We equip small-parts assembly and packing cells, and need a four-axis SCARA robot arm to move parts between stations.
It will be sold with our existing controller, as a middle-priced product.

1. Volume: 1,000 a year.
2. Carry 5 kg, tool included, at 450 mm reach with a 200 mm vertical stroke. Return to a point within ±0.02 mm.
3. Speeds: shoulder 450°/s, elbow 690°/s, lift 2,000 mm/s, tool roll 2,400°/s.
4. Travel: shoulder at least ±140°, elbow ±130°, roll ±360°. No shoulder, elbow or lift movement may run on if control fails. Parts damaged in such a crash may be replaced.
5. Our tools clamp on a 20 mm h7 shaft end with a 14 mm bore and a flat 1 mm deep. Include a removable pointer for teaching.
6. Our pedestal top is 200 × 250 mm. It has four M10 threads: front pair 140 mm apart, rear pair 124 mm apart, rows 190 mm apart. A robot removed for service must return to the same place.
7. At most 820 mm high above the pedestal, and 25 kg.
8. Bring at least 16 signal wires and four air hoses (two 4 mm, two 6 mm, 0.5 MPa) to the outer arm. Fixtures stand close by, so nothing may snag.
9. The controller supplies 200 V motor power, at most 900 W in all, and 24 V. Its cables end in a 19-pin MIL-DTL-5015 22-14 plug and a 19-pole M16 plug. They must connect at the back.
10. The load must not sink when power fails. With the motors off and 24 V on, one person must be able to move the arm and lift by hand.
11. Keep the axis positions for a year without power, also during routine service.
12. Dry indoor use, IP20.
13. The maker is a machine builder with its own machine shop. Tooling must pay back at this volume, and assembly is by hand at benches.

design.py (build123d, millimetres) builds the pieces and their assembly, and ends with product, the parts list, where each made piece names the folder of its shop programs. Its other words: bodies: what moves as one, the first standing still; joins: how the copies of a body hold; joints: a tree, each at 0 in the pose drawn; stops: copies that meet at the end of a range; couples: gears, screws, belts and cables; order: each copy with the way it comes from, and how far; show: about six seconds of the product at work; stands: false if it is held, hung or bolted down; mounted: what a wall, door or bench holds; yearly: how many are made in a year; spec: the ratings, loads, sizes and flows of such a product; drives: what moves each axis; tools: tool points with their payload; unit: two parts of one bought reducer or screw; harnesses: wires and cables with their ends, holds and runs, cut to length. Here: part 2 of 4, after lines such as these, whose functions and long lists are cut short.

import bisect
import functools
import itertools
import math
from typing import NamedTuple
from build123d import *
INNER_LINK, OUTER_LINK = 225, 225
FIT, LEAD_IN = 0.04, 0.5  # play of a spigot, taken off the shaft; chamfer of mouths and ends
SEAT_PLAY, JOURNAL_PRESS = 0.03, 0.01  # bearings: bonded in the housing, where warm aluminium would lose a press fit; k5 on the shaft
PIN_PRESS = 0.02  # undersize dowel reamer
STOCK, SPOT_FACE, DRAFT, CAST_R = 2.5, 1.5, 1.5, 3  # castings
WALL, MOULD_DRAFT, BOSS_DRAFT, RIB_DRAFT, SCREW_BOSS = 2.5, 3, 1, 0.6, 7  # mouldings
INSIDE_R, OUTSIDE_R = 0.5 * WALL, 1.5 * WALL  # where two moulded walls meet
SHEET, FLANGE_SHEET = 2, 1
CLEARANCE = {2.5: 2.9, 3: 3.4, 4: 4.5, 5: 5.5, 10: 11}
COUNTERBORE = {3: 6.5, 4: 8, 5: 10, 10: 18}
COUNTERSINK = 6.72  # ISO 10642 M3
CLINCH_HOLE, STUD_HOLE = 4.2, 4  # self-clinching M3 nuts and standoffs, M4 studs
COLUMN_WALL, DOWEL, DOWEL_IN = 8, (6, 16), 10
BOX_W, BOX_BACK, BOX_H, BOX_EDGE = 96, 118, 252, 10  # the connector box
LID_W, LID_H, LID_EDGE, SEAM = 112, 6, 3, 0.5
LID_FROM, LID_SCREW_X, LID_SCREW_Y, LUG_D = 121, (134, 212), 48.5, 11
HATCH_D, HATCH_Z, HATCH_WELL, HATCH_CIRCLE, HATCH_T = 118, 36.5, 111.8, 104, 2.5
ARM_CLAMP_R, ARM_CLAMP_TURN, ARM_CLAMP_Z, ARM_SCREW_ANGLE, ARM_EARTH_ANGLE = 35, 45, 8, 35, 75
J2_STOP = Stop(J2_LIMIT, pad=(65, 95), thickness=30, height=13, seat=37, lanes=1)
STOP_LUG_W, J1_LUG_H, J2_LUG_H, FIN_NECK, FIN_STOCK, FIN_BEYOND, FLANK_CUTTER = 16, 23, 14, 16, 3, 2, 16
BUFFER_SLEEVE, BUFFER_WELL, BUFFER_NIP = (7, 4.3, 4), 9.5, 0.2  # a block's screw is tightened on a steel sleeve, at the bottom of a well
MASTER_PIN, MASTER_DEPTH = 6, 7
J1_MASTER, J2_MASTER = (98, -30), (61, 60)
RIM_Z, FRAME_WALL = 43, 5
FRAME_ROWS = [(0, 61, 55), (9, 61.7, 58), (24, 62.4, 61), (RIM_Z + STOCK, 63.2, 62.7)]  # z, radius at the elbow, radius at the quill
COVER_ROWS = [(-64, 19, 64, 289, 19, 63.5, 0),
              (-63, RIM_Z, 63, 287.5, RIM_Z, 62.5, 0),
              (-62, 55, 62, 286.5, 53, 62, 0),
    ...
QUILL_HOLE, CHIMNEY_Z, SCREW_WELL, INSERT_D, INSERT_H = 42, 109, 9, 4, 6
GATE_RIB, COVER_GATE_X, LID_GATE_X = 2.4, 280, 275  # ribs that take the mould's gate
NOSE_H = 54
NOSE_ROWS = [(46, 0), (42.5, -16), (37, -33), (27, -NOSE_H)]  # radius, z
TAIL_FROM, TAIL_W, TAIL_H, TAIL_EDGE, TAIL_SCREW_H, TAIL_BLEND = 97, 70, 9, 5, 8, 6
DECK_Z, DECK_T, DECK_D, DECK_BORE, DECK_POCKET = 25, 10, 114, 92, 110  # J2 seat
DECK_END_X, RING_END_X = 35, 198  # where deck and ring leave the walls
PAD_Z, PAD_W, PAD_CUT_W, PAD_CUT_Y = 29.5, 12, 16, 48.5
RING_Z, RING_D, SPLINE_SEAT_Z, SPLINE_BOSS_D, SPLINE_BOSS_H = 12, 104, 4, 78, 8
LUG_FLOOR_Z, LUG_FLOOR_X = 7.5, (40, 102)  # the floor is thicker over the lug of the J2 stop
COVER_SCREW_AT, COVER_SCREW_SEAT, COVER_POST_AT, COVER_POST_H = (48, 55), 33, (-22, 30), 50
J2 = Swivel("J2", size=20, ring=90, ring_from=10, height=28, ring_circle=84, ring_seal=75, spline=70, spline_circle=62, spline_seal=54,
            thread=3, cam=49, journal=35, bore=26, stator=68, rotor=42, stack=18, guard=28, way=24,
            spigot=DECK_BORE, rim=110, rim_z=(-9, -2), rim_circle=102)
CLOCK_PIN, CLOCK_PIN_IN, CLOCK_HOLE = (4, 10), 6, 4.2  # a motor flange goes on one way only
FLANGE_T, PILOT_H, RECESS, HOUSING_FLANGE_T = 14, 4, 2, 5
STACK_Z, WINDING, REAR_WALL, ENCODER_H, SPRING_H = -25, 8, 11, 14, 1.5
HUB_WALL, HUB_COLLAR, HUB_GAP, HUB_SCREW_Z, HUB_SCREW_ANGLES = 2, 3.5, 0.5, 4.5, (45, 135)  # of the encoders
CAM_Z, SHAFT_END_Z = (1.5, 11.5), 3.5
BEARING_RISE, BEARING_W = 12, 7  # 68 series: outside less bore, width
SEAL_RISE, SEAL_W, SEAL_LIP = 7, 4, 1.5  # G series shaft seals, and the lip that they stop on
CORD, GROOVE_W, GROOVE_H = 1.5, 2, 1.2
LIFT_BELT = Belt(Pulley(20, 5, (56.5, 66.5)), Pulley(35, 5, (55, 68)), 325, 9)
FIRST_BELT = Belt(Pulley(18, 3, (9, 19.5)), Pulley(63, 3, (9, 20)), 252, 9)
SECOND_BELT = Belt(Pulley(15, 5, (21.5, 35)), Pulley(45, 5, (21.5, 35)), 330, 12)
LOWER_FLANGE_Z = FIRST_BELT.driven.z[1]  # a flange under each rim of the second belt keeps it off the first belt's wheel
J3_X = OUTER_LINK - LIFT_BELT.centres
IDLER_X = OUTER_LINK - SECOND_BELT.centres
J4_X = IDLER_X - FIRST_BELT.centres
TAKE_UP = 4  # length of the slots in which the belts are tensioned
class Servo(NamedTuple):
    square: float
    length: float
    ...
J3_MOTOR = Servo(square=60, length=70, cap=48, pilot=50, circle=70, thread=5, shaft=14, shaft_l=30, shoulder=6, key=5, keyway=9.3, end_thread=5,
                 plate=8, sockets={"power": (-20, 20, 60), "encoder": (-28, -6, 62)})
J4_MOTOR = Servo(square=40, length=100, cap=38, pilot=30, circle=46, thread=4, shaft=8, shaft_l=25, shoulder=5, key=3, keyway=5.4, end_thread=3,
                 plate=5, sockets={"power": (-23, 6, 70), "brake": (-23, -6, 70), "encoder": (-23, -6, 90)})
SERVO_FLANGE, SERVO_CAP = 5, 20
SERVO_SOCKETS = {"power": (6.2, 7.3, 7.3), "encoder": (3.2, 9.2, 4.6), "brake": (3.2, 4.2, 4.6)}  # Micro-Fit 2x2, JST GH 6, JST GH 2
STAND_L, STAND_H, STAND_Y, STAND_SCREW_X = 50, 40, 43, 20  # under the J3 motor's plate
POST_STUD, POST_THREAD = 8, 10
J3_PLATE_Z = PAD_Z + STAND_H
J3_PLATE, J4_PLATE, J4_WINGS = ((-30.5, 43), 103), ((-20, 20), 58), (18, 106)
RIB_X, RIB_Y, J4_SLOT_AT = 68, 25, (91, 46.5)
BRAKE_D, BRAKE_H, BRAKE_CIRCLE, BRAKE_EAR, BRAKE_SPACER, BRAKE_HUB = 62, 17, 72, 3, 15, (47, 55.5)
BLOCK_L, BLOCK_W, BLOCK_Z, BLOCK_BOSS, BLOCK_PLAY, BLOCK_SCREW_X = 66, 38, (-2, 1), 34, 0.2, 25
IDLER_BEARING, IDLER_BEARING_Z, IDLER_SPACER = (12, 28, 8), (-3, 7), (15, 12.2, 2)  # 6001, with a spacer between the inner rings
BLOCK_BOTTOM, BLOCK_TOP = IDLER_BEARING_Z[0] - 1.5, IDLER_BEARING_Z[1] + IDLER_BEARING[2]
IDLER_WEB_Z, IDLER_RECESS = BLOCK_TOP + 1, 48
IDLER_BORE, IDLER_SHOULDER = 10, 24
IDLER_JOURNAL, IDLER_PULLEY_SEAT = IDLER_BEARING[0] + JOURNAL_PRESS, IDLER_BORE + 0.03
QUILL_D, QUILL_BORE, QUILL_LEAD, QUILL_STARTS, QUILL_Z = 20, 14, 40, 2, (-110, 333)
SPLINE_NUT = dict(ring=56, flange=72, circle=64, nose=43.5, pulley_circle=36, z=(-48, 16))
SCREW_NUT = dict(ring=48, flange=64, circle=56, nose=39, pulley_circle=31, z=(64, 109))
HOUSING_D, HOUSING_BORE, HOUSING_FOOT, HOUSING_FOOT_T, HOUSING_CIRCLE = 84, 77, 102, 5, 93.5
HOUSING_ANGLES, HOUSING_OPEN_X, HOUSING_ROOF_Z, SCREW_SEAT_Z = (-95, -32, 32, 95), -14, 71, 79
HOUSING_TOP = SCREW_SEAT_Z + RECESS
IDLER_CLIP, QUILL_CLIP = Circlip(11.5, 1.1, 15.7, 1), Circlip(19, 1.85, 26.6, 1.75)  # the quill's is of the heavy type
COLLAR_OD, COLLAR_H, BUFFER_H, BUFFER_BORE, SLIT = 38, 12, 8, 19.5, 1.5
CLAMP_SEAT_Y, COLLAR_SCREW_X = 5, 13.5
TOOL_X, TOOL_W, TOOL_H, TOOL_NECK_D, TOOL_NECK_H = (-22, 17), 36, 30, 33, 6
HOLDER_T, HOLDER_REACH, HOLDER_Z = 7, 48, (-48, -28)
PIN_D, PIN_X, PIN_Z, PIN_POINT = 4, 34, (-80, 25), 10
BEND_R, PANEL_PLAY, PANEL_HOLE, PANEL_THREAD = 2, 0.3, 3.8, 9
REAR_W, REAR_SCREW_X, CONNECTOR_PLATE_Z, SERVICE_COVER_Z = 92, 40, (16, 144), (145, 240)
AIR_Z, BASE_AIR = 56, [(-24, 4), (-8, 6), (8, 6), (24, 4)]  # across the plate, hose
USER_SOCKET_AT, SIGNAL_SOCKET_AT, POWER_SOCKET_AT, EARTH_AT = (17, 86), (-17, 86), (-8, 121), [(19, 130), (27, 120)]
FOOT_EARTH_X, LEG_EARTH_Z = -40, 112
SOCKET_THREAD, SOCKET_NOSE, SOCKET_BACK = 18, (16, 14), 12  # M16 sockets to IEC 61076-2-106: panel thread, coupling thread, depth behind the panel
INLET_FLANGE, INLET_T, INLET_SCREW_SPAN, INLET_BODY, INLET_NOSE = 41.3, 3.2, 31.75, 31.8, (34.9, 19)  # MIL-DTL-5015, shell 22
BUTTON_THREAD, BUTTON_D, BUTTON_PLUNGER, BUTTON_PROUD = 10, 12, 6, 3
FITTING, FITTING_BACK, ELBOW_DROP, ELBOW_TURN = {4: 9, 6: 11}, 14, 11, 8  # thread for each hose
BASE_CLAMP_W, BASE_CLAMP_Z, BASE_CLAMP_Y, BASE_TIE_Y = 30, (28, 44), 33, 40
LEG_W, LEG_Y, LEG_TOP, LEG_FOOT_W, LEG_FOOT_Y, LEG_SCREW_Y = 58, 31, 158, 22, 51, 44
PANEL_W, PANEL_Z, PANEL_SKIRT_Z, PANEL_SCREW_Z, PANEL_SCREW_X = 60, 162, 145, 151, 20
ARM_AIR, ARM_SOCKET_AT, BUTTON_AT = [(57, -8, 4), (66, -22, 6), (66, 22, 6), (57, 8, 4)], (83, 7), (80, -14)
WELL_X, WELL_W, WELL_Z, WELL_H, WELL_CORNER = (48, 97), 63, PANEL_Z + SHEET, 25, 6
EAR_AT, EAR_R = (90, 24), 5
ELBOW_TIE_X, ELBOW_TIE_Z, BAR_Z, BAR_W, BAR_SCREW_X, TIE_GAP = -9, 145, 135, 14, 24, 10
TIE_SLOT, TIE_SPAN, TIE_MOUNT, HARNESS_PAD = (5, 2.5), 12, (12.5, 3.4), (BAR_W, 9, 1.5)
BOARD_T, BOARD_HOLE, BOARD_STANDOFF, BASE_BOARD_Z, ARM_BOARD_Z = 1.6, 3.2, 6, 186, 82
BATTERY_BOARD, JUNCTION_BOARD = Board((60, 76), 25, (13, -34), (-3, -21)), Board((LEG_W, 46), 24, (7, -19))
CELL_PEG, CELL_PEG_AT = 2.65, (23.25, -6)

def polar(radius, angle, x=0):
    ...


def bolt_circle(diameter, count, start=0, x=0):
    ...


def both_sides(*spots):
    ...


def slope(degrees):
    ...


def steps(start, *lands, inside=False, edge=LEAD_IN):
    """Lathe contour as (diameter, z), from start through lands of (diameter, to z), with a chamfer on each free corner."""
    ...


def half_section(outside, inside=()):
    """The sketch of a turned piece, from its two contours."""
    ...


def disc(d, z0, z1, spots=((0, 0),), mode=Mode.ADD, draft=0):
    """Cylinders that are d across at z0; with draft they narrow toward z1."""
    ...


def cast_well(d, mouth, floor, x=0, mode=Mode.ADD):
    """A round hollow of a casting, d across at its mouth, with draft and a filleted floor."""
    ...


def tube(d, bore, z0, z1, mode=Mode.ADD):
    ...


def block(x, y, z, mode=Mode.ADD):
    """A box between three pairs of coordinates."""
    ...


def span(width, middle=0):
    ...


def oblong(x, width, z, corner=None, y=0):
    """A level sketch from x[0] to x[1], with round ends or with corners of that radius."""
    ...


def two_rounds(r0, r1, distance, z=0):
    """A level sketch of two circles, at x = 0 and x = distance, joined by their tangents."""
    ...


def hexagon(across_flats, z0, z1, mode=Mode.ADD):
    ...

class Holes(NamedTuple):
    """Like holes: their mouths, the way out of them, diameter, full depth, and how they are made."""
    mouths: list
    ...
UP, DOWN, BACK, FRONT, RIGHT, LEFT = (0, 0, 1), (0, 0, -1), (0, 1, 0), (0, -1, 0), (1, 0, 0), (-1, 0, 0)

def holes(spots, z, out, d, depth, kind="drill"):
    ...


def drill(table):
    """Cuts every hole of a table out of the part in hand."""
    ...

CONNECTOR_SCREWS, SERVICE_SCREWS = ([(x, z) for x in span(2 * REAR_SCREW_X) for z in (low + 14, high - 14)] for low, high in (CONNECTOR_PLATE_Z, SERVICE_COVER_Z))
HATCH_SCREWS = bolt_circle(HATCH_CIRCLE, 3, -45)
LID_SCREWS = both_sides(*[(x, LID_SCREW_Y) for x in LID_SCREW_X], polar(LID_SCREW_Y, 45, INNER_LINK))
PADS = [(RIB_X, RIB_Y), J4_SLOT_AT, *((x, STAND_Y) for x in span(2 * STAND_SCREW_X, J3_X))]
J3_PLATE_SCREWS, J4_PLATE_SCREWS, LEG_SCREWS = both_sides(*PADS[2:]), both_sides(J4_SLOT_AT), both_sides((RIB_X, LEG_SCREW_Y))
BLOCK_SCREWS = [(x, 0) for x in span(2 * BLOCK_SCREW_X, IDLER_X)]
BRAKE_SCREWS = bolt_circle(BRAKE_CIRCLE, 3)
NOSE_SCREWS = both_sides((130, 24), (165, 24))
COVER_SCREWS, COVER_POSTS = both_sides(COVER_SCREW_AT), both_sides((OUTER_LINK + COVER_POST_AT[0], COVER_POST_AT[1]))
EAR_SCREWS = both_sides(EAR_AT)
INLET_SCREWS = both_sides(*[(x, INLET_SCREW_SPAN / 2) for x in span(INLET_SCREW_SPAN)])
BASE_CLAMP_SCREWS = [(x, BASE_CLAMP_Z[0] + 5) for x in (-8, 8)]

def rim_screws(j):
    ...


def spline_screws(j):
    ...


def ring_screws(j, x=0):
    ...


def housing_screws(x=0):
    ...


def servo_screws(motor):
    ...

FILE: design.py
SHOULDER_LID_HOLES = {"Screws": holes(HATCH_SCREWS, HATCH_T, UP, CLEARANCE[3], HATCH_T + 1), "Heads": holes(HATCH_SCREWS, HATCH_T, UP, COUNTERSINK, 0, "sink")}


def make_shoulder_lid():
    with BuildPart() as lid:
        disc(HATCH_D, 0, HATCH_T)
        drill(SHOULDER_LID_HOLES)
    return lid.part


def lid_shell(inset):
    """The lid under the inner arm, or with an inset of one wall the room in it."""
    with BuildPart() as shell:
        start, half = LID_FROM + SEAM + inset, LID_W / 2 - inset
        with BuildSketch() as plan:
            with BuildLine():
                sides = Polyline((INNER_LINK, half), (start, half), (start, -half), (INNER_LINK, -half))
                ThreePointArc(sides @ 1, (INNER_LINK + half, 0), sides @ 0)
            make_face()
            fillet(plan.vertices().group_by(Axis.X)[0], LID_EDGE + 2 - inset)
        extrude(amount=inset - LID_H)
        draft(shell.faces().filter_by(Plane.XY, reverse=True), Plane.XY, -MOULD_DRAFT)
        fillet(shell.edges().group_by(Axis.Z)[0], LID_EDGE - inset)
    return shell.part


def sunk_screw_pins(spots, z):
    """The mould's pins for countersunk M3 screws that go in from below at z."""
    sink = (COUNTERSINK - CLEARANCE[3]) / 2
    with BuildPart() as pins:
        disc(COUNTERSINK + 4, z - 2, z + sink, spots, draft=45)
        disc(CLEARANCE[3], z, 0, spots)
    return pins.part


def gate_rib(x, rim, height):
    """Takes a rib out of a moulding's room, from round the gate at x into the front wall."""
    extrude(oblong((x - GATE_RIB / 2, x + 12), GATE_RIB, rim), height, taper=-RIB_DRAFT, mode=Mode.SUBTRACT)


def lid_forms():
    """What the cavity forms, what the core forms, and the cavity's pins."""
    with BuildPart() as room:
        add(lid_shell(WALL))
        disc(SCREW_BOSS, 0, -LID_H, LID_SCREWS, Mode.SUBTRACT, -MOULD_DRAFT)
        gate_rib(LID_GATE_X, 0, -LID_H)
    return lid_shell(0), room.part, sunk_screw_pins(LID_SCREWS, -LID_H)


def moulding(skin, room, pins):
    with BuildPart() as piece:
        add(skin)
        add(room, mode=Mode.SUBTRACT)
        if pins:
            add(pins, mode=Mode.SUBTRACT)
    return piece.part


def make_inner_arm_lid():
    return moulding(*lid_forms())


# ---- Outer arm
def frame_shell(inset):
    """The tray of the outer arm, or with an inset of one wall the room in it."""
    with BuildPart() as shell:
        loft([two_rounds(back - inset, front - inset, OUTER_LINK, z) for z, back, front in FRAME_ROWS])
        if inset:
            split(bisect_by=Plane.XY.offset(inset))
            fillet(shell.edges().group_by(Axis.Z)[0], CAST_R)
    return shell.part


@functools.cache
def frame_skin():
    """The outside of the frame as cast, parted at its rim."""
    with BuildPart() as skin:
        add(frame_shell(0))
        disc(SPLINE_BOSS_D, 0, -SPLINE_BOSS_H, [(OUTER_LINK, 0)], draft=2 * DRAFT)
        extrude(oblong(J2_STOP.pad, STOP_LUG_W, 0, 2), -J2_LUG_H - SPOT_FACE, taper=DRAFT)
        cast_well(DECK_POCKET, 0, DECK_Z - DECK_T, mode=Mode.SUBTRACT)
    return skin.part


@functools.cache
def frame_room():
    """The inside of the frame as cast: the J2 deck, the ring for the nuts, and the pads stand in it."""
    with BuildPart() as room:
        add(frame_shell(FRAME_WALL))
        disc(DECK_POCKET + 14, 0, DECK_Z + STOCK, mode=Mode.SUBTRACT, draft=DRAFT)
        disc(RING_D, 0, RING_Z + STOCK, [(OUTER_LINK, 0)], Mode.SUBTRACT, DRAFT)
        for x, top in (((-DECK_D, DECK_END_X), DECK_Z), ((RING_END_X, OUTER_LINK + RING_D), RING_Z)):
            extrude(oblong(x, 2 * RING_D, 0, CAST_R), top + STOCK, taper=DRAFT, mode=Mode.SUBTRACT)
        extrude(oblong(LUG_FLOOR_X, 2 * RING_D, 0, CAST_R), LUG_FLOOR_Z, taper=2 * DRAFT, mode=Mode.SUBTRACT)
        disc(LUG_D, 0, FRAME_WALL + 2, BLOCK_SCREWS, Mode.SUBTRACT, 2 * DRAFT)
        for spots, top in ((PADS, PAD_Z + STOCK), ([COVER_SCREW_AT], RIM_Z + STOCK)):
            with BuildSketch():
                with Locations(*both_sides(*[(x, y + 20) for x, y in spots])):
                    SlotCenterToCenter(40, PAD_W + 2 * top * slope(DRAFT), rotation=90)
            extrude(amount=top, taper=DRAFT, mode=Mode.SUBTRACT)
        disc(DECK_BORE - 2 * STOCK, DECK_Z + STOCK, DECK_Z - DECK_T, draft=2 * DRAFT)
        disc(SPLINE_NUT["flange"] - STOCK, RING_Z + STOCK, SPLINE_SEAT_Z + STOCK, [(OUTER_LINK, 0)], draft=2 * DRAFT)
        disc(SPLINE_NUT["ring"] - 2 * STOCK, SPLINE_SEAT_Z + STOCK, -SPLINE_BOSS_H, [(OUTER_LINK, 0)], draft=2 * DRAFT)
    return room.part


BLOCK_POCKET, BLOCK_SLOT = (span(BLOCK_L + TAKE_UP + 2, IDLER_X), BLOCK_W + 2), (span(BLOCK_BOSS + TAKE_UP, IDLER_X), BLOCK_BOSS)
FRAME_HOLES = {"J2 deck": holes([(0, 0)], DECK_Z + STOCK, UP, DECK_D, STOCK, "flat"),
               "J2 flange seat": holes([(0, 0)], DECK_Z, UP, DECK_BORE, DECK_T + 1, "seat"),
               "Nut housing face": holes([(OUTER_LINK, 0)], RING_Z + STOCK, UP, RING_D, STOCK, "flat"),
               "Nut housing seat": holes([(OUTER_LINK, 0)], RING_Z, UP, HOUSING_D, PILOT_H, "seat"),
               "Spline flange relief": holes([(OUTER_LINK, 0)], RING_Z - PILOT_H, UP, SPLINE_NUT["flange"] + 2, RING_Z - PILOT_H - SPLINE_SEAT_Z, "flat"),
               "Spline nut seat": holes([(OUTER_LINK, 0)], SPLINE_SEAT_Z, UP, SPLINE_NUT["ring"], SPLINE_SEAT_Z + SPLINE_BOSS_H + 1, "seat"),
               "J4 pulley relief": holes([(J4_X, 0)], LUG_FLOOR_Z, UP, FIRST_BELT.driver.flange + TAKE_UP + 2, SPOT_FACE, "flat"),
               "J4 screw relief": holes([(J4_X, 0)], LUG_FLOOR_Z, UP, LUG_D + 3, LUG_FLOOR_Z - FRAME_WALL, "flat"),
               "J2 flange screws": holes(rim_screws(J2), DECK_Z, UP, 4, DECK_T + 1.5, "tap"),
               "Nut housing screws": holes(housing_screws(OUTER_LINK), RING_Z, UP, 5, 8, "tap"),
               "Spline nut screws": holes(bolt_circle(SPLINE_NUT["circle"], 6, 30, OUTER_LINK), -SPLINE_BOSS_H, DOWN, 4, SPLINE_BOSS_H + SPLINE_SEAT_Z + 1.5, "tap"),
               "J3 plate screws": holes(J3_PLATE_SCREWS, PAD_Z, UP, 5, 12.5, "tap"),
               "J4 plate screws": holes(J4_PLATE_SCREWS, PAD_Z, UP, 4, 9, "tap"),
               "Leg screws": holes(LEG_SCREWS, PAD_Z, UP, 4, 9, "tap"),
               "Clocking pin": holes([(0, J2.rim_circle / 2)], DECK_Z, UP, CLOCK_PIN[0], CLOCK_PIN_IN, "ream"),
               "Mastering": holes([polar(*J2_MASTER)], DECK_Z + STOCK, UP, MASTER_PIN, DECK_Z + STOCK + 1, "ream"),
               "Bearing block screws": holes(BLOCK_SCREWS, BLOCK_Z[1], DOWN, 4, 7.5, "tap"),
               "Nose screws": holes(NOSE_SCREWS, 0, DOWN, 3, FRAME_WALL + 1, "tap"),
               "Cover screw heads": holes(COVER_SCREWS, 0, DOWN, COUNTERBORE[3], COVER_SCREW_SEAT, "flat"),
               "Cover screws": holes(COVER_SCREWS, RIM_Z, UP, CLEARANCE[3], RIM_Z - COVER_SCREW_SEAT + 2)}


def make_outer_arm_frame():
    with BuildPart() as frame:
        add(frame_skin())
        add(frame_room(), mode=Mode.SUBTRACT)
        split(bisect_by=Plane.XY.offset(RIM_Z), keep=Keep.BOTTOM)
        split(bisect_by=Plane.XY.offset(-J2_LUG_H))
        with BuildSketch(Plane.XY.offset(PAD_Z)):
            with Locations(*[(x, 0) for x, _ in PADS]):
                SlotCenterToCenter(2 * PAD_CUT_Y, PAD_CUT_W, rotation=90)
        extrude(amount=STOCK, mode=Mode.SUBTRACT)
        extrude(oblong(*BLOCK_POCKET, 0), BLOCK_Z[1], mode=Mode.SUBTRACT)
        extrude(oblong(*BLOCK_SLOT, 0), FRAME_WALL, mode=Mode.SUBTRACT)
        drill(FRAME_HOLES)
    return frame.part


def cover_ring(x0, z0, r0, x1, z1, r1, arch):
    """Points along one side of a ring of the cover, from the back to the front."""
    back = [polar(r0, a, x0 + r0) for a in range(180, 271, 30)]
    front = [polar(r1, a, x1 - r1) for a in range(-90, 1, 30)]
    flank = [tuple(u + (v - u) * t for u, v in zip(back[-1], front[0])) for t in (0.12, 0.29, 0.5, 0.71, 0.88)]
    height = lambda t: z0 + (z1 - z0) * t + 4 * arch * t * (1 - t)
    return [Vector(x, y, height((x - x0) / (x1 - x0))) for x, y in back + flank + front]


def blended(rows, count=44):
    """Rows at even steps on a fair curve along the given ones: a loft through uneven sections bulges."""
    mix = lambda a, b, t: [u + (v - u) * t for u, v in zip(a, b)]
    for _ in range(4):
        rows = [rows[0], *(mix(a, b, t) for a, b in zip(rows, rows[1:]) for t in (0.25, 0.75)), rows[-1]]
    rings = [cover_ring(*row) for row in rows]
    run = [0, *itertools.accumulate(sum((q - p).length for p, q in zip(a, b)) for a, b in zip(rings, rings[1:]))]
    spots = [(bisect.bisect(run, s := run[-1] * k / count) - 1, s) for k in range(count)]
    return [*(mix(rows[i], rows[i + 1], (s - run[i]) / (run[i + 1] - run[i])) for i, s in spots), rows[-1]]


@functools.cache
def cover_shell(inset):
    """The cover's skin, or with an inset of one wall the room under it."""
    rings, wires = [cover_ring(*row) for row in blended(COVER_ROWS)], []
    for k, ring in enumerate(rings):
        points = []
        for i, point in enumerate(ring):
            along = ring[i + 1] - ring[i - 1] if 0 < i < len(ring) - 1 else Vector(BACK if i else FRONT)
            rising = rings[k + 1][i] - rings[k - 1][i] if 0 < k < len(rings) - 1 else Vector(UP)
            points.append(point - inset * (along.cross(rising).normalized() if k < len(rings) - 1 else Vector(UP)))
        wires.append(Wire([Edge.make_spline([Vector(p.X, side * p.Y, p.Z) for p in points],
                                            [Vector(0, side * y * math.pi / 3, 0) for y in (points[1].Y, -points[-2].Y)],
                                            parameters=list(range(len(points))), scale=False) for side in (1, -1)]))
    return Solid.make_loft(wires)


def panel_well(wall, mode=Mode.ADD):
    grown = {rise: wall + rise * slope(MOULD_DRAFT) for rise in (0, WELL_H)}
    loft([oblong((WELL_X[0] - grow, WELL_X[1] + grow), WELL_W + 2 * grow, WELL_Z + rise, WELL_CORNER + grow) for rise, grow in grown.items()], mode=mode)


def cover_forms():
    """What the cavity forms, with the quill hole, the screw wells and the well over the user panel, and what the core forms."""
    post_top = HOUSING_TOP + COVER_POST_H
    with BuildPart() as well:
        panel_well(0)
        for x, y in EAR_SCREWS:  # ears in its front corners, by which the cover steadies the user panel
            extrude(oblong((x - EAR_R, x + 3 * EAR_R), 4 * EAR_R, WELL_Z, EAR_R, y + math.copysign(EAR_R, y)), WALL, taper=MOULD_DRAFT, mode=Mode.SUBTRACT)
        disc(PANEL_HOLE, WELL_Z, WELL_Z + WALL, EAR_SCREWS)
    with BuildPart() as skin:
        add(cover_shell(0))
        split(bisect_by=Plane.XY.offset(RIM_Z))
        add(well.part, mode=Mode.SUBTRACT)
        fillet(skin.edges(Select.NEW), OUTSIDE_R)
        disc(QUILL_HOLE, CHIMNEY_Z, PANEL_Z, [(OUTER_LINK, 0)], Mode.SUBTRACT, -BOSS_DRAFT)
        fillet(skin.edges(Select.NEW), OUTSIDE_R)
        disc(SCREW_WELL, post_top + WALL, post_top + WELL_H, COVER_POSTS, Mode.SUBTRACT, -MOULD_DRAFT)
        fillet(skin.edges(Select.NEW), OUTSIDE_R)
        disc(CLEARANCE[4] + 0.5, post_top, post_top + WALL, COVER_POSTS, Mode.SUBTRACT)
    with BuildPart() as bosses:  # for the inserts, each tied to the wall by a rib
        with BuildSketch(Plane.XY.offset(RIM_Z)):
            with Locations(*both_sides((COVER_SCREW_AT[0], COVER_SCREW_AT[1] + SCREW_BOSS / 2))):
                Rectangle(0.6 * WALL, SCREW_BOSS)
        extrude(amount=COVER_POST_H, taper=-RIB_DRAFT)
        disc(2 * INSERT_D, RIM_Z, RIM_Z + COVER_POST_H, COVER_SCREWS, draft=-BOSS_DRAFT)
        disc(INSERT_D, RIM_Z, RIM_Z + INSERT_H + 1, COVER_SCREWS, Mode.SUBTRACT)
        disc(INSERT_D, RIM_Z + INSERT_H + 1, RIM_Z + COVER_POST_H, COVER_SCREWS, Mode.SUBTRACT, BOSS_DRAFT)
    with BuildPart() as room:
        add(cover_shell(WALL))
        split(bisect_by=Plane.XY.offset(RIM_Z))
        panel_well(WALL, Mode.SUBTRACT)
        fillet(room.edges(Select.NEW), INSIDE_R)
        disc(QUILL_HOLE + 4, CHIMNEY_Z, PANEL_Z, [(OUTER_LINK, 0)], Mode.SUBTRACT, -BOSS_DRAFT)
        fillet(room.edges(Select.NEW), INSIDE_R)
        disc(SCREW_WELL + 2 * WALL, post_top, post_top + WELL_H, COVER_POSTS, Mode.SUBTRACT, -MOULD_DRAFT)
        fillet(room.edges(Select.NEW), INSIDE_R)
        add(bosses.part, mode=Mode.SUBTRACT)
        gate_rib(COVER_GATE_X, RIM_Z, COVER_POST_H)
    return skin.part, room.part, []


def make_cover():
    return moulding(*cover_forms())


def nose_shell(inset):
    """The nose with its tail, or with an inset of one wall the room in it."""
    with BuildPart() as shell:
        extrude(oblong((TAIL_FROM - OUTER_LINK + inset, TAIL_W / 2 - inset), TAIL_W - 2 * inset, 0), inset - TAIL_H)
        draft(shell.faces().filter_by(Plane.XY, reverse=True), Plane.XY, -3 * MOULD_DRAFT)
        fillet(shell.edges().group_by(Axis.Z)[0], TAIL_EDGE - inset)
        with BuildSketch(Plane.XZ) as section:
            with BuildLine():
                flank = Spline(*[(r - inset, z) for r, z in NOSE_ROWS[:-1]], (NOSE_ROWS[-1][0] - 0.6 * inset, inset - NOSE_H))
                Polyline(flank @ 1, (0, inset - NOSE_H), (0, 0), flank @ 0)
            make_face()
            fillet(section.vertices().group_by(Axis.Y)[0].sort_by(Axis.X)[-1], TAIL_EDGE - inset)
        revolve(axis=Axis.Z)
        fillet([edge for edge in shell.edges().filter_by(GeomType.BSPLINE) if edge.center().X < 0], TAIL_BLEND + inset)
    return shell.part


def nose_forms():
    screws = [(x - OUTER_LINK, y) for x, y in NOSE_SCREWS]
    with BuildPart() as room:
        add(nose_shell(WALL))
        disc(SCREW_BOSS, 0, -TAIL_H, screws, Mode.SUBTRACT, -MOULD_DRAFT)
    with BuildPart() as pins:
        add(sunk_screw_pins(screws, -TAIL_SCREW_H))
        disc(QUILL_HOLE, WALL - NOSE_H, -NOSE_H - 1, draft=-MOULD_DRAFT)
    return nose_shell(0), room.part, pins.part


def make_nose():
    return moulding(*nose_forms())


# ---- Quill drives (turned pieces stand on their own axis, at the outer arm's heights)
NUT_HOUSING = (steps(RING_Z - PILOT_H + 1, (HOUSING_D - FIT, RING_Z), (HOUSING_FOOT, RING_Z + HOUSING_FOOT_T), (HOUSING_D, HOUSING_TOP)),
               steps(RING_Z - PILOT_H + 1, (HOUSING_BORE, HOUSING_ROOF_Z), (SCREW_NUT["nose"] + 5, SCREW_SEAT_Z), (SCREW_NUT["flange"], HOUSING_TOP), inside=True))
NUT_HOUSING_HOLES = {"Foot screws": holes(housing_screws(), RING_Z, DOWN, CLEARANCE[5], HOUSING_FOOT_T + 1),
                     "Screw nut screws": holes(bolt_circle(SCREW_NUT["circle"], 6, 30), SCREW_SEAT_Z, UP, 4, 9.5, "tap"),
                     "Cover posts": holes(both_sides(COVER_POST_AT), HOUSING_TOP, UP, 4, 11.5, "tap")}


def make_nut_housing():
    """Holds the screw nut over the spline nut; it is open toward the motors for both belts."""
    with BuildPart() as housing:
        revolve(half_section(*NUT_HOUSING), Axis.Z)
        block((-HOUSING_FOOT, HOUSING_OPEN_X), span(2 * HOUSING_FOOT), (0, HOUSING_ROOF_Z), Mode.SUBTRACT)
        drill(NUT_HOUSING_HOLES)
    return housing.part


class Wheel(NamedTuple):
    """A pulley piece: its turned blank, its toothed rims, and its holes or the motor whose key it takes."""
    outside: list
    inside: list
    rims: tuple
    holes: dict = {}
    motor: Servo = None


def motor_wheel(rim, motor, face):
    top, shoulder = rim.z[1] + 2, face - motor.shoulder
    lands = [(rim.flange, top)] + [(2 * motor.shaft, shoulder)] * (shoulder > top)
    return Wheel(steps(rim.z[0], *lands, edge=0.3), steps(rim.z[0], (motor.shaft, shoulder), inside=True, edge=0.3), (rim,), motor=motor)


def nut_wheel_holes(nut, z, out):
    return {"Screws": holes(bolt_circle(nut["pulley_circle"], 6), z, out, CLEARANCE[4], 20)}


NUT_HUB_Z, SPLINE_HUB_Z = LIFT_BELT.driven.z[0] - 4, SPLINE_NUT["z"][1] - RECESS
J3_MOTOR_WHEEL = motor_wheel(LIFT_BELT.driver, J3_MOTOR, J3_PLATE_Z + J3_MOTOR.plate)
J4_MOTOR_WHEEL = motor_wheel(FIRST_BELT.driver, J4_MOTOR, PAD_Z + J4_MOTOR.plate)
SCREW_NUT_WHEEL = Wheel(steps(NUT_HUB_Z, (42, LIFT_BELT.driven.z[0]), (LIFT_BELT.driven.flange, LIFT_BELT.driven.z[1])),
                        steps(NUT_HUB_Z, (QUILL_D + 2, SCREW_NUT["z"][0]), (SCREW_NUT["nose"], LIFT_BELT.driven.z[1]), inside=True),
                        (LIFT_BELT.driven,), nut_wheel_holes(SCREW_NUT, NUT_HUB_Z, DOWN))
SPLINE_NUT_WHEEL = Wheel(steps(SPLINE_HUB_Z, (52, LOWER_FLANGE_Z), (SECOND_BELT.driven.flange, SECOND_BELT.driven.z[1])),
                         steps(SPLINE_HUB_Z, (SPLINE_NUT["nose"], SPLINE_NUT["z"][1]), (QUILL_D + 2, SECOND_BELT.driven.z[1]), inside=True),
                         (SECOND_BELT.driven,), nut_wheel_holes(SPLINE_NUT, SECOND_BELT.driven.z[1], UP))
IDLER_WHEEL = Wheel(steps(FIRST_BELT.driven.z[0], (FIRST_BELT.driven.flange - 1, LOWER_FLANGE_Z), (SECOND_BELT.driver.flange, SECOND_BELT.driver.z[1])),
                    steps(FIRST_BELT.driven.z[0], (IDLER_RECESS, IDLER_WEB_Z), (IDLER_BORE, SECOND_BELT.driver.z[1]), inside=True, edge=0.3),
                    (FIRST_BELT.driven, SECOND_BELT.driver))


def make_pulley(wheel):
    with BuildPart() as pulley:
        revolve(half_section(wheel.outside, wheel.inside), Axis.Z)
        for rim in wheel.rims:
            with BuildSketch(Plane.XY.offset(rim.z[0])):
                Circle(rim.flange / 2 + 1)
                Circle(rim.d / 2, mode=Mode.SUBTRACT)
                with PolarLocations(rim.groove_circle / 2, rim.teeth):
                    Circle(rim.groove / 2)
                with PolarLocations(rim.relief_circle / 2, rim.teeth):
                    Circle(rim.relief / 2)
            extrude(amount=rim.z[1] - rim.z[0], mode=Mode.SUBTRACT)
        if wheel.motor:
            block((0, wheel.motor.keyway), span(wheel.motor.key), (wheel.inside[0][1], wheel.inside[-1][1]), Mode.SUBTRACT)
        drill(wheel.holes)
    return pulley.part


def flange_plan(rim, hole, motor=None):
    with BuildSketch() as plan:
        Circle(rim.flange / 2)
        Circle(hole / 2, mode=Mode.SUBTRACT)
        if motor:
            Rectangle(motor.keyway + 0.2, motor.key + 0.4, align=(Align.MIN, Align.CENTER), mode=Mode.SUBTRACT)
    return plan.sketch


J3_FLANGE, J4_FLANGE, IDLER_FLANGE = (LIFT_BELT.driver, J3_MOTOR.shaft + 0.3, J3_MOTOR), (FIRST_BELT.driver, CLEARANCE[3]), (SECOND_BELT.driver, CLEARANCE[4])


def make_pulley_flange(sizes, thickness):
    with BuildPart() as flange:
        extrude(flange_plan(*sizes), thickness)
    return flange.part


def idler_contour(grinding=0):
    return steps(IDLER_BEARING_Z[0] - 2.3, (IDLER_JOURNAL + grinding, BLOCK_TOP), (IDLER_BEARING[0] + 3, IDLER_WEB_Z),
                 (IDLER_PULLEY_SEAT + grinding, SECOND_BELT.driver.z[1] - 0.5), edge=0.3)


IDLER_HOLES = {"End screw": holes([(0, 0)], idler_contour()[-1][1], UP, 4, 8, "tap")}


def make_intermediate_shaft():
    with BuildPart() as shaft:
        revolve(half_section(idler_contour()), Axis.Z)
        tube(IDLER_BEARING[1], IDLER_CLIP.groove, IDLER_BEARING_Z[0] - IDLER_CLIP.groove_w, IDLER_BEARING_Z[0], Mode.SUBTRACT)
        drill(IDLER_HOLES)
    return shaft.part


BLOCK_HOLES = {"Shaft way": holes([(0, 0)], BLOCK_TOP, UP, IDLER_SHOULDER, BLOCK_TOP - BLOCK_BOTTOM),
               "Bearing seat": holes([(0, 0)], BLOCK_TOP, UP, IDLER_BEARING[1] + SEAT_PLAY, BLOCK_TOP - IDLER_BEARING_Z[0], "seat")}


def make_bearing_block():
    """Slides under the frame's floor to tension the second J4 belt."""
    with BuildPart() as bearing_block:
        extrude(oblong(span(BLOCK_L), BLOCK_W, BLOCK_Z[0]), BLOCK_Z[1] - BLOCK_Z[0])
        disc(BLOCK_BOSS - BLOCK_PLAY, BLOCK_BOTTOM, BLOCK_TOP)
        for x in span(2 * BLOCK_SCREW_X):
            extrude(oblong(span(CLEARANCE[4] + TAKE_UP, x), CLEARANCE[4], BLOCK_Z[0]), BLOCK_Z[1] - BLOCK_Z[0], mode=Mode.SUBTRACT)
        drill(BLOCK_HOLES)
    return bearing_block.part


def motor_plate_plan(motor):
    """The J4 plate has wings, so that its screws lie outside the panel legs."""
    size, axis, slots = (J3_PLATE, J3_X, J3_PLATE_SCREWS) if motor is J3_MOTOR else (J4_PLATE, J4_X, J4_PLATE_SCREWS)
    with BuildSketch() as plan:
        add(oblong(*size, 0, 3))
        if motor is J4_MOTOR:
            add(oblong(span(J4_WINGS[0], J4_SLOT_AT[0] - axis), J4_WINGS[1], 0, 3))
        Circle(motor.pilot / 2 + 0.15, mode=Mode.SUBTRACT)
        with Locations(*[(x - axis, y) for x, y in slots]):
            SlotCenterToCenter(TAKE_UP, CLEARANCE[motor.thread] + PANEL_PLAY, mode=Mode.SUBTRACT)
    return plan.sketch


def motor_plate_holes(motor):
    table = {"Motor screws": holes(servo_screws(motor), motor.plate, UP, motor.thread, motor.plate + 2, "tap")}
    if motor is J3_MOTOR:
        table["Brake screws"] = holes(BRAKE_SCREWS, motor.plate, UP, 4, motor.plate + 2, "tap")
    return table


def make_motor_plate(motor):
    with BuildPart() as plate:
        extrude(motor_plate_plan(motor), motor.plate)
        drill(motor_plate_holes(motor))
    return plate.part


STAND_HOLES = {"Screws": holes(bolt_circle(2 * STAND_SCREW_X, 2), STAND_H, UP, CLEARANCE[5], STAND_H + 1)}


def make_motor_stand():
    """Carries the J3 motor's plate, and leads the heat of motor and brake down into the frame."""
    with BuildPart() as stand:
        block(span(STAND_L), span(PAD_W), (0, STAND_H))
        drill(STAND_HOLES)
    return stand.part

# ---- Stops and tool
def pinch_holes(x, heights, half_width):
    """Holes for M4 screws across a slit that lies in the plane y = 0."""
    at = lambda y: [(x, y, z) for z in heights]
    return {"Clamp screw heads": Holes(at(half_width), BACK, COUNTERBORE[4], half_width - CLAMP_SEAT_Y, "flat"),
            "Clamp screw ways": Holes(at(CLAMP_SEAT_Y), BACK, CLEARANCE[4], CLAMP_SEAT_Y - 0.5),
            "Clamp screws": Holes(at(0), BACK, 4, 15, "tap")}


STOP_COLLAR = (steps(0, (COLLAR_OD, COLLAR_H)), steps(0, (QUILL_D, COLLAR_H), inside=True))
STOP_COLLAR_HOLES = pinch_holes(COLLAR_SCREW_X, [COLLAR_H / 2], COLLAR_OD / 2)


def make_stop_collar():
    with BuildPart() as collar:
        revolve(half_section(*STOP_COLLAR), Axis.Z)
        block((0, COLLAR_OD), span(SLIT), (0, COLLAR_H), Mode.SUBTRACT)
        drill(STOP_COLLAR_HOLES)
        block((COLLAR_SCREW_X, COLLAR_OD), (CLAMP_SEAT_Y, COLLAR_OD), span(COUNTERBORE[4], COLLAR_H / 2), Mode.SUBTRACT)
    return collar.part


def make_quill_buffer():
    return make_ring(COLLAR_OD, BUFFER_BORE, BUFFER_H)


def stop_buffer_holes(stop):
    return {"Sleeve": holes([(0, 0)], stop.thickness, UP, BUFFER_SLEEVE[0] - BUFFER_NIP, stop.thickness + 1),
            "Screw well": holes([(0, 0)], stop.thickness, UP, BUFFER_WELL, stop.thickness - BUFFER_SLEEVE[2] - BUFFER_NIP, "flat")}


def make_stop_buffer(stop):
    """A block whose back, z = 0, is screwed to the fin; the lug strikes it along the screw, and never reaches the head."""
    with BuildPart() as pad:
        block(span(stop.pad[1] - stop.pad[0]), span(stop.height), (0, stop.thickness))
        drill(stop_buffer_holes(stop))
    return pad.part


HOLDER_SCREWS = [(TOOL_X[1], y, TOOL_H / 2) for y in (-13, 13)]
TOOL_CLAMP_HOLES = {"Quill seat": holes([(0, 0)], TOOL_H + TOOL_NECK_H, UP, QUILL_D, TOOL_H + TOOL_NECK_H + 1, "seat"),
                    **pinch_holes(TOOL_X[0] + 6, (8, TOOL_H - 8), TOOL_W / 2),
                    "Holder screws": Holes(HOLDER_SCREWS, RIGHT, 4, 9, "tap"),
                    "Set screw": Holes([(TOOL_X[1], 0, TOOL_H / 2)], RIGHT, 4, 9, "tap")}


def make_tool_clamp():
    """Grips the quill's 20 h7 tool seat; a set screw on the flat clocks it."""
    with BuildPart() as clamp:
        block(TOOL_X, span(TOOL_W), (0, TOOL_H))
        disc(TOOL_NECK_D, TOOL_H, TOOL_H + TOOL_NECK_H)
        block((TOOL_X[0], 0), span(SLIT), (0, TOOL_H + TOOL_NECK_H), Mode.SUBTRACT)
        drill(TOOL_CLAMP_HOLES)
    return clamp.part


PIN_HOLDER_HOLES = {"Screws": Holes([(x + HOLDER_T, y, z) for x, y, z in HOLDER_SCREWS], RIGHT, CLEARANCE[4], HOLDER_T + 1),
                    "Screw heads": Holes([(x + HOLDER_T, y, z) for x, y, z in HOLDER_SCREWS], RIGHT, COUNTERBORE[4], 4, "flat"),
                    "Way to the set screw": Holes([(TOOL_X[1] + HOLDER_T, 0, TOOL_H / 2)], RIGHT, CLEARANCE[4], HOLDER_T + 1),
                    "Pin": holes([(PIN_X, 0)], HOLDER_Z[0], DOWN, PIN_D + 0.1, HOLDER_Z[1] - HOLDER_Z[0] + 1),
                    "Set screw": Holes([(HOLDER_REACH, 0, sum(HOLDER_Z) / 2)], RIGHT, 4, HOLDER_REACH - PIN_X, "tap")}


def make_pin_holder():
    with BuildPart() as holder:
        block((TOOL_X[1], TOOL_X[1] + HOLDER_T), span(TOOL_W), (HOLDER_Z[0], TOOL_H - SEAM))
        block((TOOL_X[1], HOLDER_REACH), span(TOOL_W), HOLDER_Z)
        drill(PIN_HOLDER_HOLES)
    return holder.part


TOOL_PIN = [(1.5, PIN_Z[0]), (PIN_D, PIN_Z[0] + PIN_POINT), (PIN_D, PIN_Z[1])]


def make_tool_pin():
    with BuildPart() as pin:
        revolve(half_section(TOOL_PIN), Axis.Z)
    return pin.part


# ---- Sheet metal
def bent(*corners):
    """The section of a bent sheet in the YZ plane, from the corners of its middle line."""
    with BuildSketch(Plane.YZ) as section:
        with BuildLine():
            FilletPolyline(*corners, radius=BEND_R + SHEET / 2)
        trace(line_width=SHEET)
    return section.sketch


def rear_plate_plan(z, openings):
    with BuildSketch() as plan:
        with Locations((0, sum(z) / 2)):
            RectangleRounded(REAR_W, z[1] - z[0], 4)
        for spots, d in openings:
            with Locations(*spots):
                Circle(d / 2, mode=Mode.SUBTRACT)
    return plan.sketch


def connector_plate_plan():
    return rear_plate_plan(CONNECTOR_PLATE_Z, [(CONNECTOR_SCREWS, CLEARANCE[4]), (BASE_CLAMP_SCREWS, CLEARANCE[3]),
                                               ([USER_SOCKET_AT, SIGNAL_SOCKET_AT], SOCKET_THREAD + PANEL_PLAY), ([POWER_SOCKET_AT], INLET_BODY + PANEL_PLAY),
                                               *(([(x, AIR_Z)], FITTING[hose] + PANEL_PLAY) for x, hose in BASE_AIR)])


def service_cover_plan():
    return rear_plate_plan(SERVICE_COVER_Z, [(SERVICE_SCREWS, CLEARANCE[4])])


CONNECTOR_PLATE_HOLES = {"Earth studs": holes(EARTH_AT, SHEET, UP, STUD_HOLE, SHEET + 1),
                         "Socket screws": holes([(POWER_SOCKET_AT[0] + x, POWER_SOCKET_AT[1] + y) for x, y in INLET_SCREWS], SHEET, UP, CLINCH_HOLE, SHEET + 1)}
SERVICE_COVER_HOLES = {"Standoffs": holes([(x, BASE_BOARD_Z - y) for x, y in BATTERY_BOARD.screws], SHEET, UP, CLINCH_HOLE, SHEET + 1)}


def make_connector_plate():
    with BuildPart() as plate:
        extrude(connector_plate_plan(), SHEET)
        drill(CONNECTOR_PLATE_HOLES)
    return plate.part


def make_service_cover():
    """The door to the backup cells: the battery board comes out with it."""
    with BuildPart() as cover:
        extrude(service_cover_plan(), SHEET)
        drill(SERVICE_COVER_HOLES)
    return cover.part


BASE_CLAMP_L, BASE_TIE = BOX_BACK - BASE_CLAMP_Y, BOX_BACK - BASE_TIE_Y
BASE_CLAMP_HOLES = {"Screws": holes(BASE_CLAMP_SCREWS, 0, UP, CLINCH_HOLE, SHEET + 1)}


def make_base_harness_clamp():
    """Reaches in from the connector plate, in whose frame it is drawn."""
    with BuildPart() as clamp:
        tongue = BASE_CLAMP_Z[1] - SHEET / 2
        extrude(bent((BASE_CLAMP_Z[0], -SHEET / 2), (tongue, -SHEET / 2), (tongue, -BASE_CLAMP_L)), BASE_CLAMP_W / 2, both=True)
        for x in span(TIE_SPAN):
            block(span(TIE_SLOT[1], x), span(2 * SHEET, tongue), span(TIE_SLOT[0], -BASE_TIE), Mode.SUBTRACT)
        drill(BASE_CLAMP_HOLES)
    return clamp.part


def arm_clamp_plan():
    """A bow round the mouth of the J1 guard: the twist of J1 ends here, before the harness enters the passage."""
    with BuildSketch() as plan:
        SlotArc(Edge.make_circle(ARM_CLAMP_R, start_angle=-ARM_EARTH_ANGLE, end_angle=ARM_EARTH_ANGLE), BAR_W)
        with Locations(*both_sides(polar(ARM_CLAMP_R, ARM_SCREW_ANGLE))):
            Circle(CLEARANCE[5] / 2, mode=Mode.SUBTRACT)
        with Locations(*both_sides((ARM_CLAMP_R, TIE_SPAN / 2))):
            Rectangle(*TIE_SLOT, mode=Mode.SUBTRACT)
    return plan.sketch


ARM_CLAMP_HOLES = {"Earth studs": holes(both_sides(polar(ARM_CLAMP_R, ARM_EARTH_ANGLE)), SHEET, UP, STUD_HOLE, SHEET + 1)}


def make_arm_harness_clamp():
    with BuildPart() as clamp:
        extrude(arm_clamp_plan(), SHEET)
        drill(ARM_CLAMP_HOLES)
    return clamp.part


BAR_X, BAR_END_Y, BAR_RISE = (ELBOW_TIE_X - TIE_GAP - SHEET, RIB_X + LEG_W / 2), -12, ELBOW_TIE_Z - BAR_Z


def make_elbow_harness_clamp():
    """Reaches from one panel leg round behind the harness over J2; it is cranked upward, to leave the harness more length to twist in."""
    with BuildPart() as clamp:
        back, side = BAR_X[0] + SHEET / 2, LEG_Y + 1.5 * SHEET
        extrude(Plane.YZ.to_local_coords(bent((BAR_X[1], side), (back, side), (back, BAR_END_Y))), BAR_W / 2, both=True)
        block(span(SHEET, back), (BAR_END_Y, BAR_W - BAR_END_Y), (0, BAR_RISE + BAR_W / 2))
        block(span(2 * SHEET, back), span(2 * BAR_END_Y), (-BAR_W, BAR_RISE - BAR_W / 2), Mode.SUBTRACT)
        for y in span(TIE_SPAN):
            block(span(2 * SHEET, back), span(TIE_SLOT[1], y), span(TIE_SLOT[0], BAR_RISE), Mode.SUBTRACT)
        drill({"Screws": Holes([(x, side + SHEET, 0) for x in span(2 * BAR_SCREW_X, RIB_X)], BACK, CLEARANCE[3], 2 * SHEET)})
    return clamp.part


LEG_SHOULDER_Z = PAD_Z + 18
LEG_HOLES = {name: Holes([(x, LEG_Y + SHEET, z) for x, z in spots], BACK, d, SHEET + 1) for name, spots, d in (
    ("Panel screws", [(x, PANEL_SCREW_Z) for x in span(2 * PANEL_SCREW_X)], CLINCH_HOLE),
    ("Clamp screws", [(x, BAR_Z) for x in span(2 * BAR_SCREW_X)], CLINCH_HOLE),
    ("Standoffs", [(x, ARM_BOARD_Z + y) for x, y in JUNCTION_BOARD.screws], CLINCH_HOLE),
    ("Earth stud", [(0, LEG_EARTH_Z)], STUD_HOLE))}


def make_panel_leg():
    with BuildPart() as leg:
        foot, wall = PAD_Z + SHEET / 2, LEG_Y + SHEET / 2
        extrude(bent((LEG_FOOT_Y, foot), (wall, foot), (wall, LEG_TOP)), LEG_W / 2, both=True)
        for side in (1, -1):
            block((side * LEG_FOOT_W / 2, side * LEG_W), (0, LEG_FOOT_Y), (0, LEG_SHOULDER_Z), Mode.SUBTRACT)
        disc(CLEARANCE[4], PAD_Z, PAD_Z + SHEET, [(0, LEG_SCREW_Y)], Mode.SUBTRACT)
        drill(LEG_HOLES)
    return leg.part


PANEL_OPENINGS = [((x - RIB_X, y), d + PANEL_PLAY)
                  for x, y, d in [(*ARM_SOCKET_AT, SOCKET_THREAD), (*BUTTON_AT, BUTTON_THREAD), *((x, y, FITTING[hose]) for x, y, hose in ARM_AIR)]]
PANEL_HOLES = {"Cover screws": holes([(x - RIB_X, y) for x, y in EAR_SCREWS], SHEET, UP, CLINCH_HOLE, SHEET + 1)}


def make_user_panel():
    with BuildPart() as panel:
        side, skirt = LEG_Y + 1.5 * SHEET, PANEL_SKIRT_Z - PANEL_Z
        extrude(bent((-side, skirt), (-side, SHEET / 2), (side, SHEET / 2), (side, skirt)), PANEL_W / 2, both=True)
        for spot, d in PANEL_OPENINGS:
            disc(d, 0, SHEET, [spot], Mode.SUBTRACT)
        drill({"Screws": Holes([(x, side + SHEET, PANEL_SCREW_Z - PANEL_Z) for x in span(2 * PANEL_SCREW_X)], BACK, PANEL_HOLE, 2 * side + 2 * SHEET)})
        drill(PANEL_HOLES)
    return panel.part


def make_board(card):
    """A bare circuit board."""
    with BuildPart() as board:
        block(span(card.size[0]), span(card.size[1]), (0, BOARD_T))
        disc(BOARD_HOLE, 0, BOARD_T, card.screws, Mode.SUBTRACT)
        for y in card.cell_y:
            disc(CELL_PEG, 0, BOARD_T, [(side * CELL_PEG_AT[0], y + side * CELL_PEG_AT[1]) for side in (1, -1)], Mode.SUBTRACT)
    return board.part


def make_ring(d, bore, height):
    with BuildPart() as ring:
        tube(d, bore, 0, height)
    return ring.part


@functools.cache
def make_screw(name):
    """A socket screw from its name, such as ISO4762 M4x12."""
    standard, size = name.split()
    d, length = map(float, size[1:].split("x"))
    shank = [(d - 0.7, -length), (d, 0.35 - length)]
    head, top = {2.5: 4.5, 3: 5.5, 4: 7, 5: 8.5, 10: 16}[d], {"ISO4762": d, "ISO7380": 0.55 * d}.get(standard, 0)
    contour = {"ISO4762": [(d, 0), (head, 0), (head, 0.9 * d), (0.9 * head, d)],
               "ISO7380": [(d, 0), (1.9 * d, 0), (1.9 * d, 0.08 * d), (1.6 * d, 0.33 * d), (0.9 * d, top)],
               "ISO10642": [(d, -0.62 * d), (2.24 * d, 0)],
               "ISO4026": [(d, 0)]}[standard]
    with BuildPart() as screw:
        revolve(half_section(shank + contour), Axis.Z)
        hexagon({"ISO4762": 0.8, "ISO4026": 0.5}.get(standard, 0.62) * d, top - 0.4 * d, top, Mode.SUBTRACT)
    return screw.part


def make_dowel(d, length):
    with BuildPart() as dowel:
        revolve(half_section(steps(0, (d, length), edge=0.1 * d)), Axis.Z)
    return dowel.part


def make_diamond_pin():
    """Its head bears only across the line to the round dowel."""
    with BuildPart() as pin:
        d, length = DOWEL
        revolve(half_section(steps(0, (d + PIN_PRESS, DOWEL_IN), (d - FIT, length))), Axis.Z)
        with BuildSketch(Plane.XY.offset(DOWEL_IN)):
            Circle(d)
            Polygon((0.4 * d, 0), (0, 0.7 * d), (-0.4 * d, 0), (0, -0.7 * d), align=None, mode=Mode.SUBTRACT)
        extrude(amount=length, mode=Mode.SUBTRACT)
    return pin.part


def make_o_ring(bore):
    with BuildPart() as ring:
        Torus((bore + CORD) / 2, CORD / 2)
    return ring.part


def ball_track(bore, width, play):
    """Where a bearing's rings meet: the balls count as a ridge of the inner ring."""
    shoulder, crest = bore + 3.8 + play, bore + 8 + play
    return [(shoulder, 0), (shoulder, width / 2 - 2), (crest, width / 2), (shoulder, width / 2 + 2), (shoulder, width)]


def make_inner_race(bore, width=BEARING_W):
    with BuildPart() as race:
        revolve(half_section(ball_track(bore, width, 0), [(bore, 0), (bore, width)]), Axis.Z)
    return race.part


def make_outer_race(bore, d=None, width=BEARING_W):
    d = d or bore + BEARING_RISE
    with BuildPart() as race:
        revolve(half_section([(d, 0), (d, width)], ball_track(bore, width, 0.12)), Axis.Z)
    return race.part


def make_post(d, height):
    """Hexagon standoff with a stud below and a thread above."""
    with BuildPart() as post:
        hexagon(d + 3, 0, height)
        disc(d, -POST_STUD, 0)
        disc(d, height - POST_THREAD, height, mode=Mode.SUBTRACT)
    return post.part


def roller_race(j, play):
    """The V of the crossed roller bearing between a gear's two rings."""
    middle = (j.ring_from + j.height - 6) / 2
    return [(j.spline - FIT + play, middle - 3), (j.spline + 6 + play, middle), (j.spline - FIT + play, middle + 3)]


def o_ring_groove(bore, z0, z1):
    tube(bore + CORD + GROOVE_W, bore + CORD - GROOVE_W, z0, z1, Mode.SUBTRACT)


def spline_threads(j):
    return holes(spline_screws(j), 0, DOWN, j.thread, 13, "flat")


def ring_threads(j):
    return holes(ring_screws(j), j.height, UP, j.thread, 13, "flat")


def make_circular_spline(j):
    with BuildPart() as spline:
        outside = [(j.spline - 1, 0), (j.spline - FIT, LEAD_IN), *roller_race(j, 0), (j.spline - FIT, j.height - 6)]
        revolve(half_section(outside, steps(0, (j.cam + 2.1, CAM_Z[1]), (j.cam + 5, j.height - 6), inside=True, edge=0.2)), Axis.Z)
        o_ring_groove(j.spline_seal, 0, GROOVE_H)
        drill({"Threads": spline_threads(j)})
    return spline.part


def make_flexspline(j):
    """The hat-shaped flexspline with the bearing's outer ring, to which it comes screwed."""
    with BuildPart() as flexspline:
        inside = [(j.spline + 0.06, j.ring_from), *roller_race(j, 0.1), (j.spline + 0.06, j.height)]
        revolve(half_section(steps(j.ring_from, (j.ring - FIT, j.height)), inside), Axis.Z)
        tube(j.spline + 2, j.cam + 0.1, j.height - 5, j.height - 4)
        tube(j.cam + 2, j.cam + 0.1, 1, j.height - 5)
        o_ring_groove(j.ring_seal, j.height - GROOVE_H, j.height)
        drill({"Threads": ring_threads(j)})
    return flexspline.part


def make_wave_generator(j):
    with BuildPart() as cam:
        top = j.height + SEAL_W
        revolve(half_section(steps(CAM_Z[0], (j.cam, CAM_Z[1]), (j.hub, top), edge=0.3),
                             steps(CAM_Z[0], (j.journal + FIT, SHAFT_END_Z), (j.bore, CAM_Z[1]), (j.journal + 1, top), inside=True, edge=0.3)), Axis.Z)
        disc(CLEARANCE[2.5], *CAM_Z, bolt_circle(j.cam_circle, 4), Mode.SUBTRACT)
    return cam.part


def make_stator(j):
    with BuildPart() as stator:
        tube(j.stator - FIT, j.rotor + 1, j.stack_end, STACK_Z)
        revolve(half_section(steps(j.stack_end - WINDING, (j.stator - 5, STACK_Z + WINDING), edge=2),
                             steps(j.stack_end - WINDING, (j.rotor + 4, STACK_Z + WINDING), inside=True, edge=2)), Axis.Z)
        disc(5, j.housing_end - 2, j.stack_end, [(j.lead_r, 0)])  # sleeved leads
    return stator.part


def make_rotor(j):
    return make_ring(j.rotor, j.rotor_seat, j.stack)


def encoder_socket(j):
    return 5 - j.encoder / 2, 0, j.encoder_end


def hub_holes(j, radius, d, depth):
    """Radial holes in line with the set screws of an encoder's hub."""
    return {angle: Holes([(*polar(radius, angle), j.encoder_end + HUB_SCREW_Z)], (*polar(1, angle), 0), d, depth, "flat") for angle in HUB_SCREW_ANGLES}


def hub_threads(j):
    return hub_holes(j, j.encoder_seat / 2 + HUB_COLLAR, 3, HUB_COLLAR + 0.5)


def make_encoder(j):
    """The read head's body, centred on the motor housing's pilot."""
    with BuildPart() as encoder:
        tube(j.encoder - FIT, j.encoder_seat + 2 * (HUB_COLLAR + HUB_GAP), j.encoder_end, j.housing_end)
        disc(j.encoder_pilot, j.housing_end - RECESS - 0.5, j.housing_end, mode=Mode.SUBTRACT)
        tube(j.encoder_seat + 14, j.encoder_seat, j.housing_end - 7, j.housing_end - 4, Mode.SUBTRACT)
        disc(CLEARANCE[3], j.encoder_end, j.housing_end, bolt_circle(j.encoder_circle, 2, 90), Mode.SUBTRACT)
        disc(9, j.encoder_end, j.housing_end, [(j.lead_r, 0)], Mode.SUBTRACT)
        block(span(4.6, encoder_socket(j)[0]), span(9.2), (j.encoder_end, j.encoder_end + 3.2), Mode.SUBTRACT)  # JST GH 6
        drill(hub_holes(j, j.encoder / 2, 4, j.encoder / 4))
    return encoder.part


def make_encoder_disc(j):
    """Its hub butts on the rear bearing's inner ring, which sets the reading gap."""
    with BuildPart() as code_disc:
        tube(j.encoder_seat + 2 * HUB_WALL, j.encoder_seat, j.encoder_end + 2, j.rear_bearing)
        tube(j.encoder_seat + 2 * HUB_COLLAR, j.encoder_seat, j.encoder_end + 1.5, j.housing_end - 6)
        tube(j.encoder_seat + 13, j.encoder_seat, j.housing_end - 6, j.housing_end - 5)
        drill(hub_threads(j))
    return code_disc.part


def make_servo(motor):
    with BuildPart() as servo:
        body = motor.length - SERVO_CAP
        extrude(oblong(span(motor.square), motor.square, 0, 3), body)
        for x, y in servo_screws(motor):
            room = 2 * motor.thread
            extrude(oblong(span(2 * room, x + math.copysign(room / 2, x)), 2 * room, SERVO_FLANGE, room / 2, y + math.copysign(room / 2, y)), body, mode=Mode.SUBTRACT)
        disc(CLEARANCE[motor.thread], 0, SERVO_FLANGE, servo_screws(motor), Mode.SUBTRACT)
        revolve(half_section(steps(body - 2, (motor.cap, motor.length), edge=2)), Axis.Z)
        disc(motor.pilot, -2.5, 0)
        for name, (x, y, z) in motor.sockets.items():
            deep, wide, high = SERVO_SOCKETS[name]
            block((x, 0), span(12, y), span(11, z))
            block((x, x + deep), span(wide, y), span(high, z), Mode.SUBTRACT)
        disc(motor.shaft + 3.1, -2.5, body - 4, mode=Mode.SUBTRACT)
        disc(0.6 * motor.square + 1, 7.9, body - 7.9, mode=Mode.SUBTRACT)
    return servo.part


def servo_end_thread(motor):
    return holes([(0, 0)], -motor.shaft_l, DOWN, motor.end_thread, 10, "flat")


def make_servo_rotor(motor):
    with BuildPart() as rotor:
        body = motor.length - SERVO_CAP
        revolve(half_section(steps(-motor.shaft_l, (motor.shaft - 0.02, -motor.shoulder), (motor.shaft + 3, 8), (0.6 * motor.square, body - 8),
                                   (motor.shaft + 3, body - 4.5), edge=0.3)), Axis.Z)
        block((0, motor.keyway - 0.3), span(motor.key - 0.02), (1 - motor.shaft_l, -motor.shoulder - 1))
        drill({"End screw": servo_end_thread(motor)})
    return rotor.part


BRAKE_TOP = J3_PLATE_Z - BRAKE_SPACER


def make_brake():
    with BuildPart() as brake:
        disc(BRAKE_D, BRAKE_TOP - BRAKE_H, BRAKE_TOP)
        with BuildSketch(Plane.XY.offset(BRAKE_TOP)):
            for spot in BRAKE_SCREWS:
                SlotCenterPoint(Vector(spot) * 0.8, spot, 9)
        extrude(amount=-BRAKE_EAR)
        disc(CLEARANCE[4], BRAKE_TOP - BRAKE_EAR, BRAKE_TOP, BRAKE_SCREWS, Mode.SUBTRACT)
        disc(24, BRAKE_TOP - BRAKE_H, BRAKE_TOP, mode=Mode.SUBTRACT)
        disc(BRAKE_D - 8, BRAKE_TOP - 5.1, BRAKE_TOP - 1.9, mode=Mode.SUBTRACT)
    return brake.part


def make_brake_disc():
    with BuildPart() as brake_disc:
        tube(23, J3_MOTOR.shaft, *BRAKE_HUB)
        tube(BRAKE_D - 10, J3_MOTOR.shaft, BRAKE_TOP - 5, BRAKE_TOP - 2)
        block((0, J3_MOTOR.keyway), span(J3_MOTOR.key), BRAKE_HUB, Mode.SUBTRACT)
    return brake_disc.part


def make_belt(belt):
    """An HTD belt about its driver's axis."""  # teeth on the free spans only
    r0, r1, back = belt.driver.d / 2, belt.driven.d / 2, {3: 1.2, 5: 1.7}[belt.driver.pitch]
    angle = math.degrees(math.acos((r0 - r1) / belt.centres))
    start, end = Vector(polar(r0, angle)), Vector(polar(r1, angle, belt.centres))
    teeth = [start + (end - start).normalized() * s for s in range(14, int((end - start).length) - 14, belt.driver.pitch)]
    with BuildPart() as band:
        z = (sum(belt.driver.z) - belt.width) / 2
        extrude(two_rounds(r0 + back, r1 + back, belt.centres, z), belt.width)
        extrude(two_rounds(r0, r1, belt.centres, z), belt.width, mode=Mode.SUBTRACT)
        disc(belt.driver.groove - 0.1, z, z + belt.width, both_sides(*[(p.X, p.Y) for p in teeth]))
    return band.part
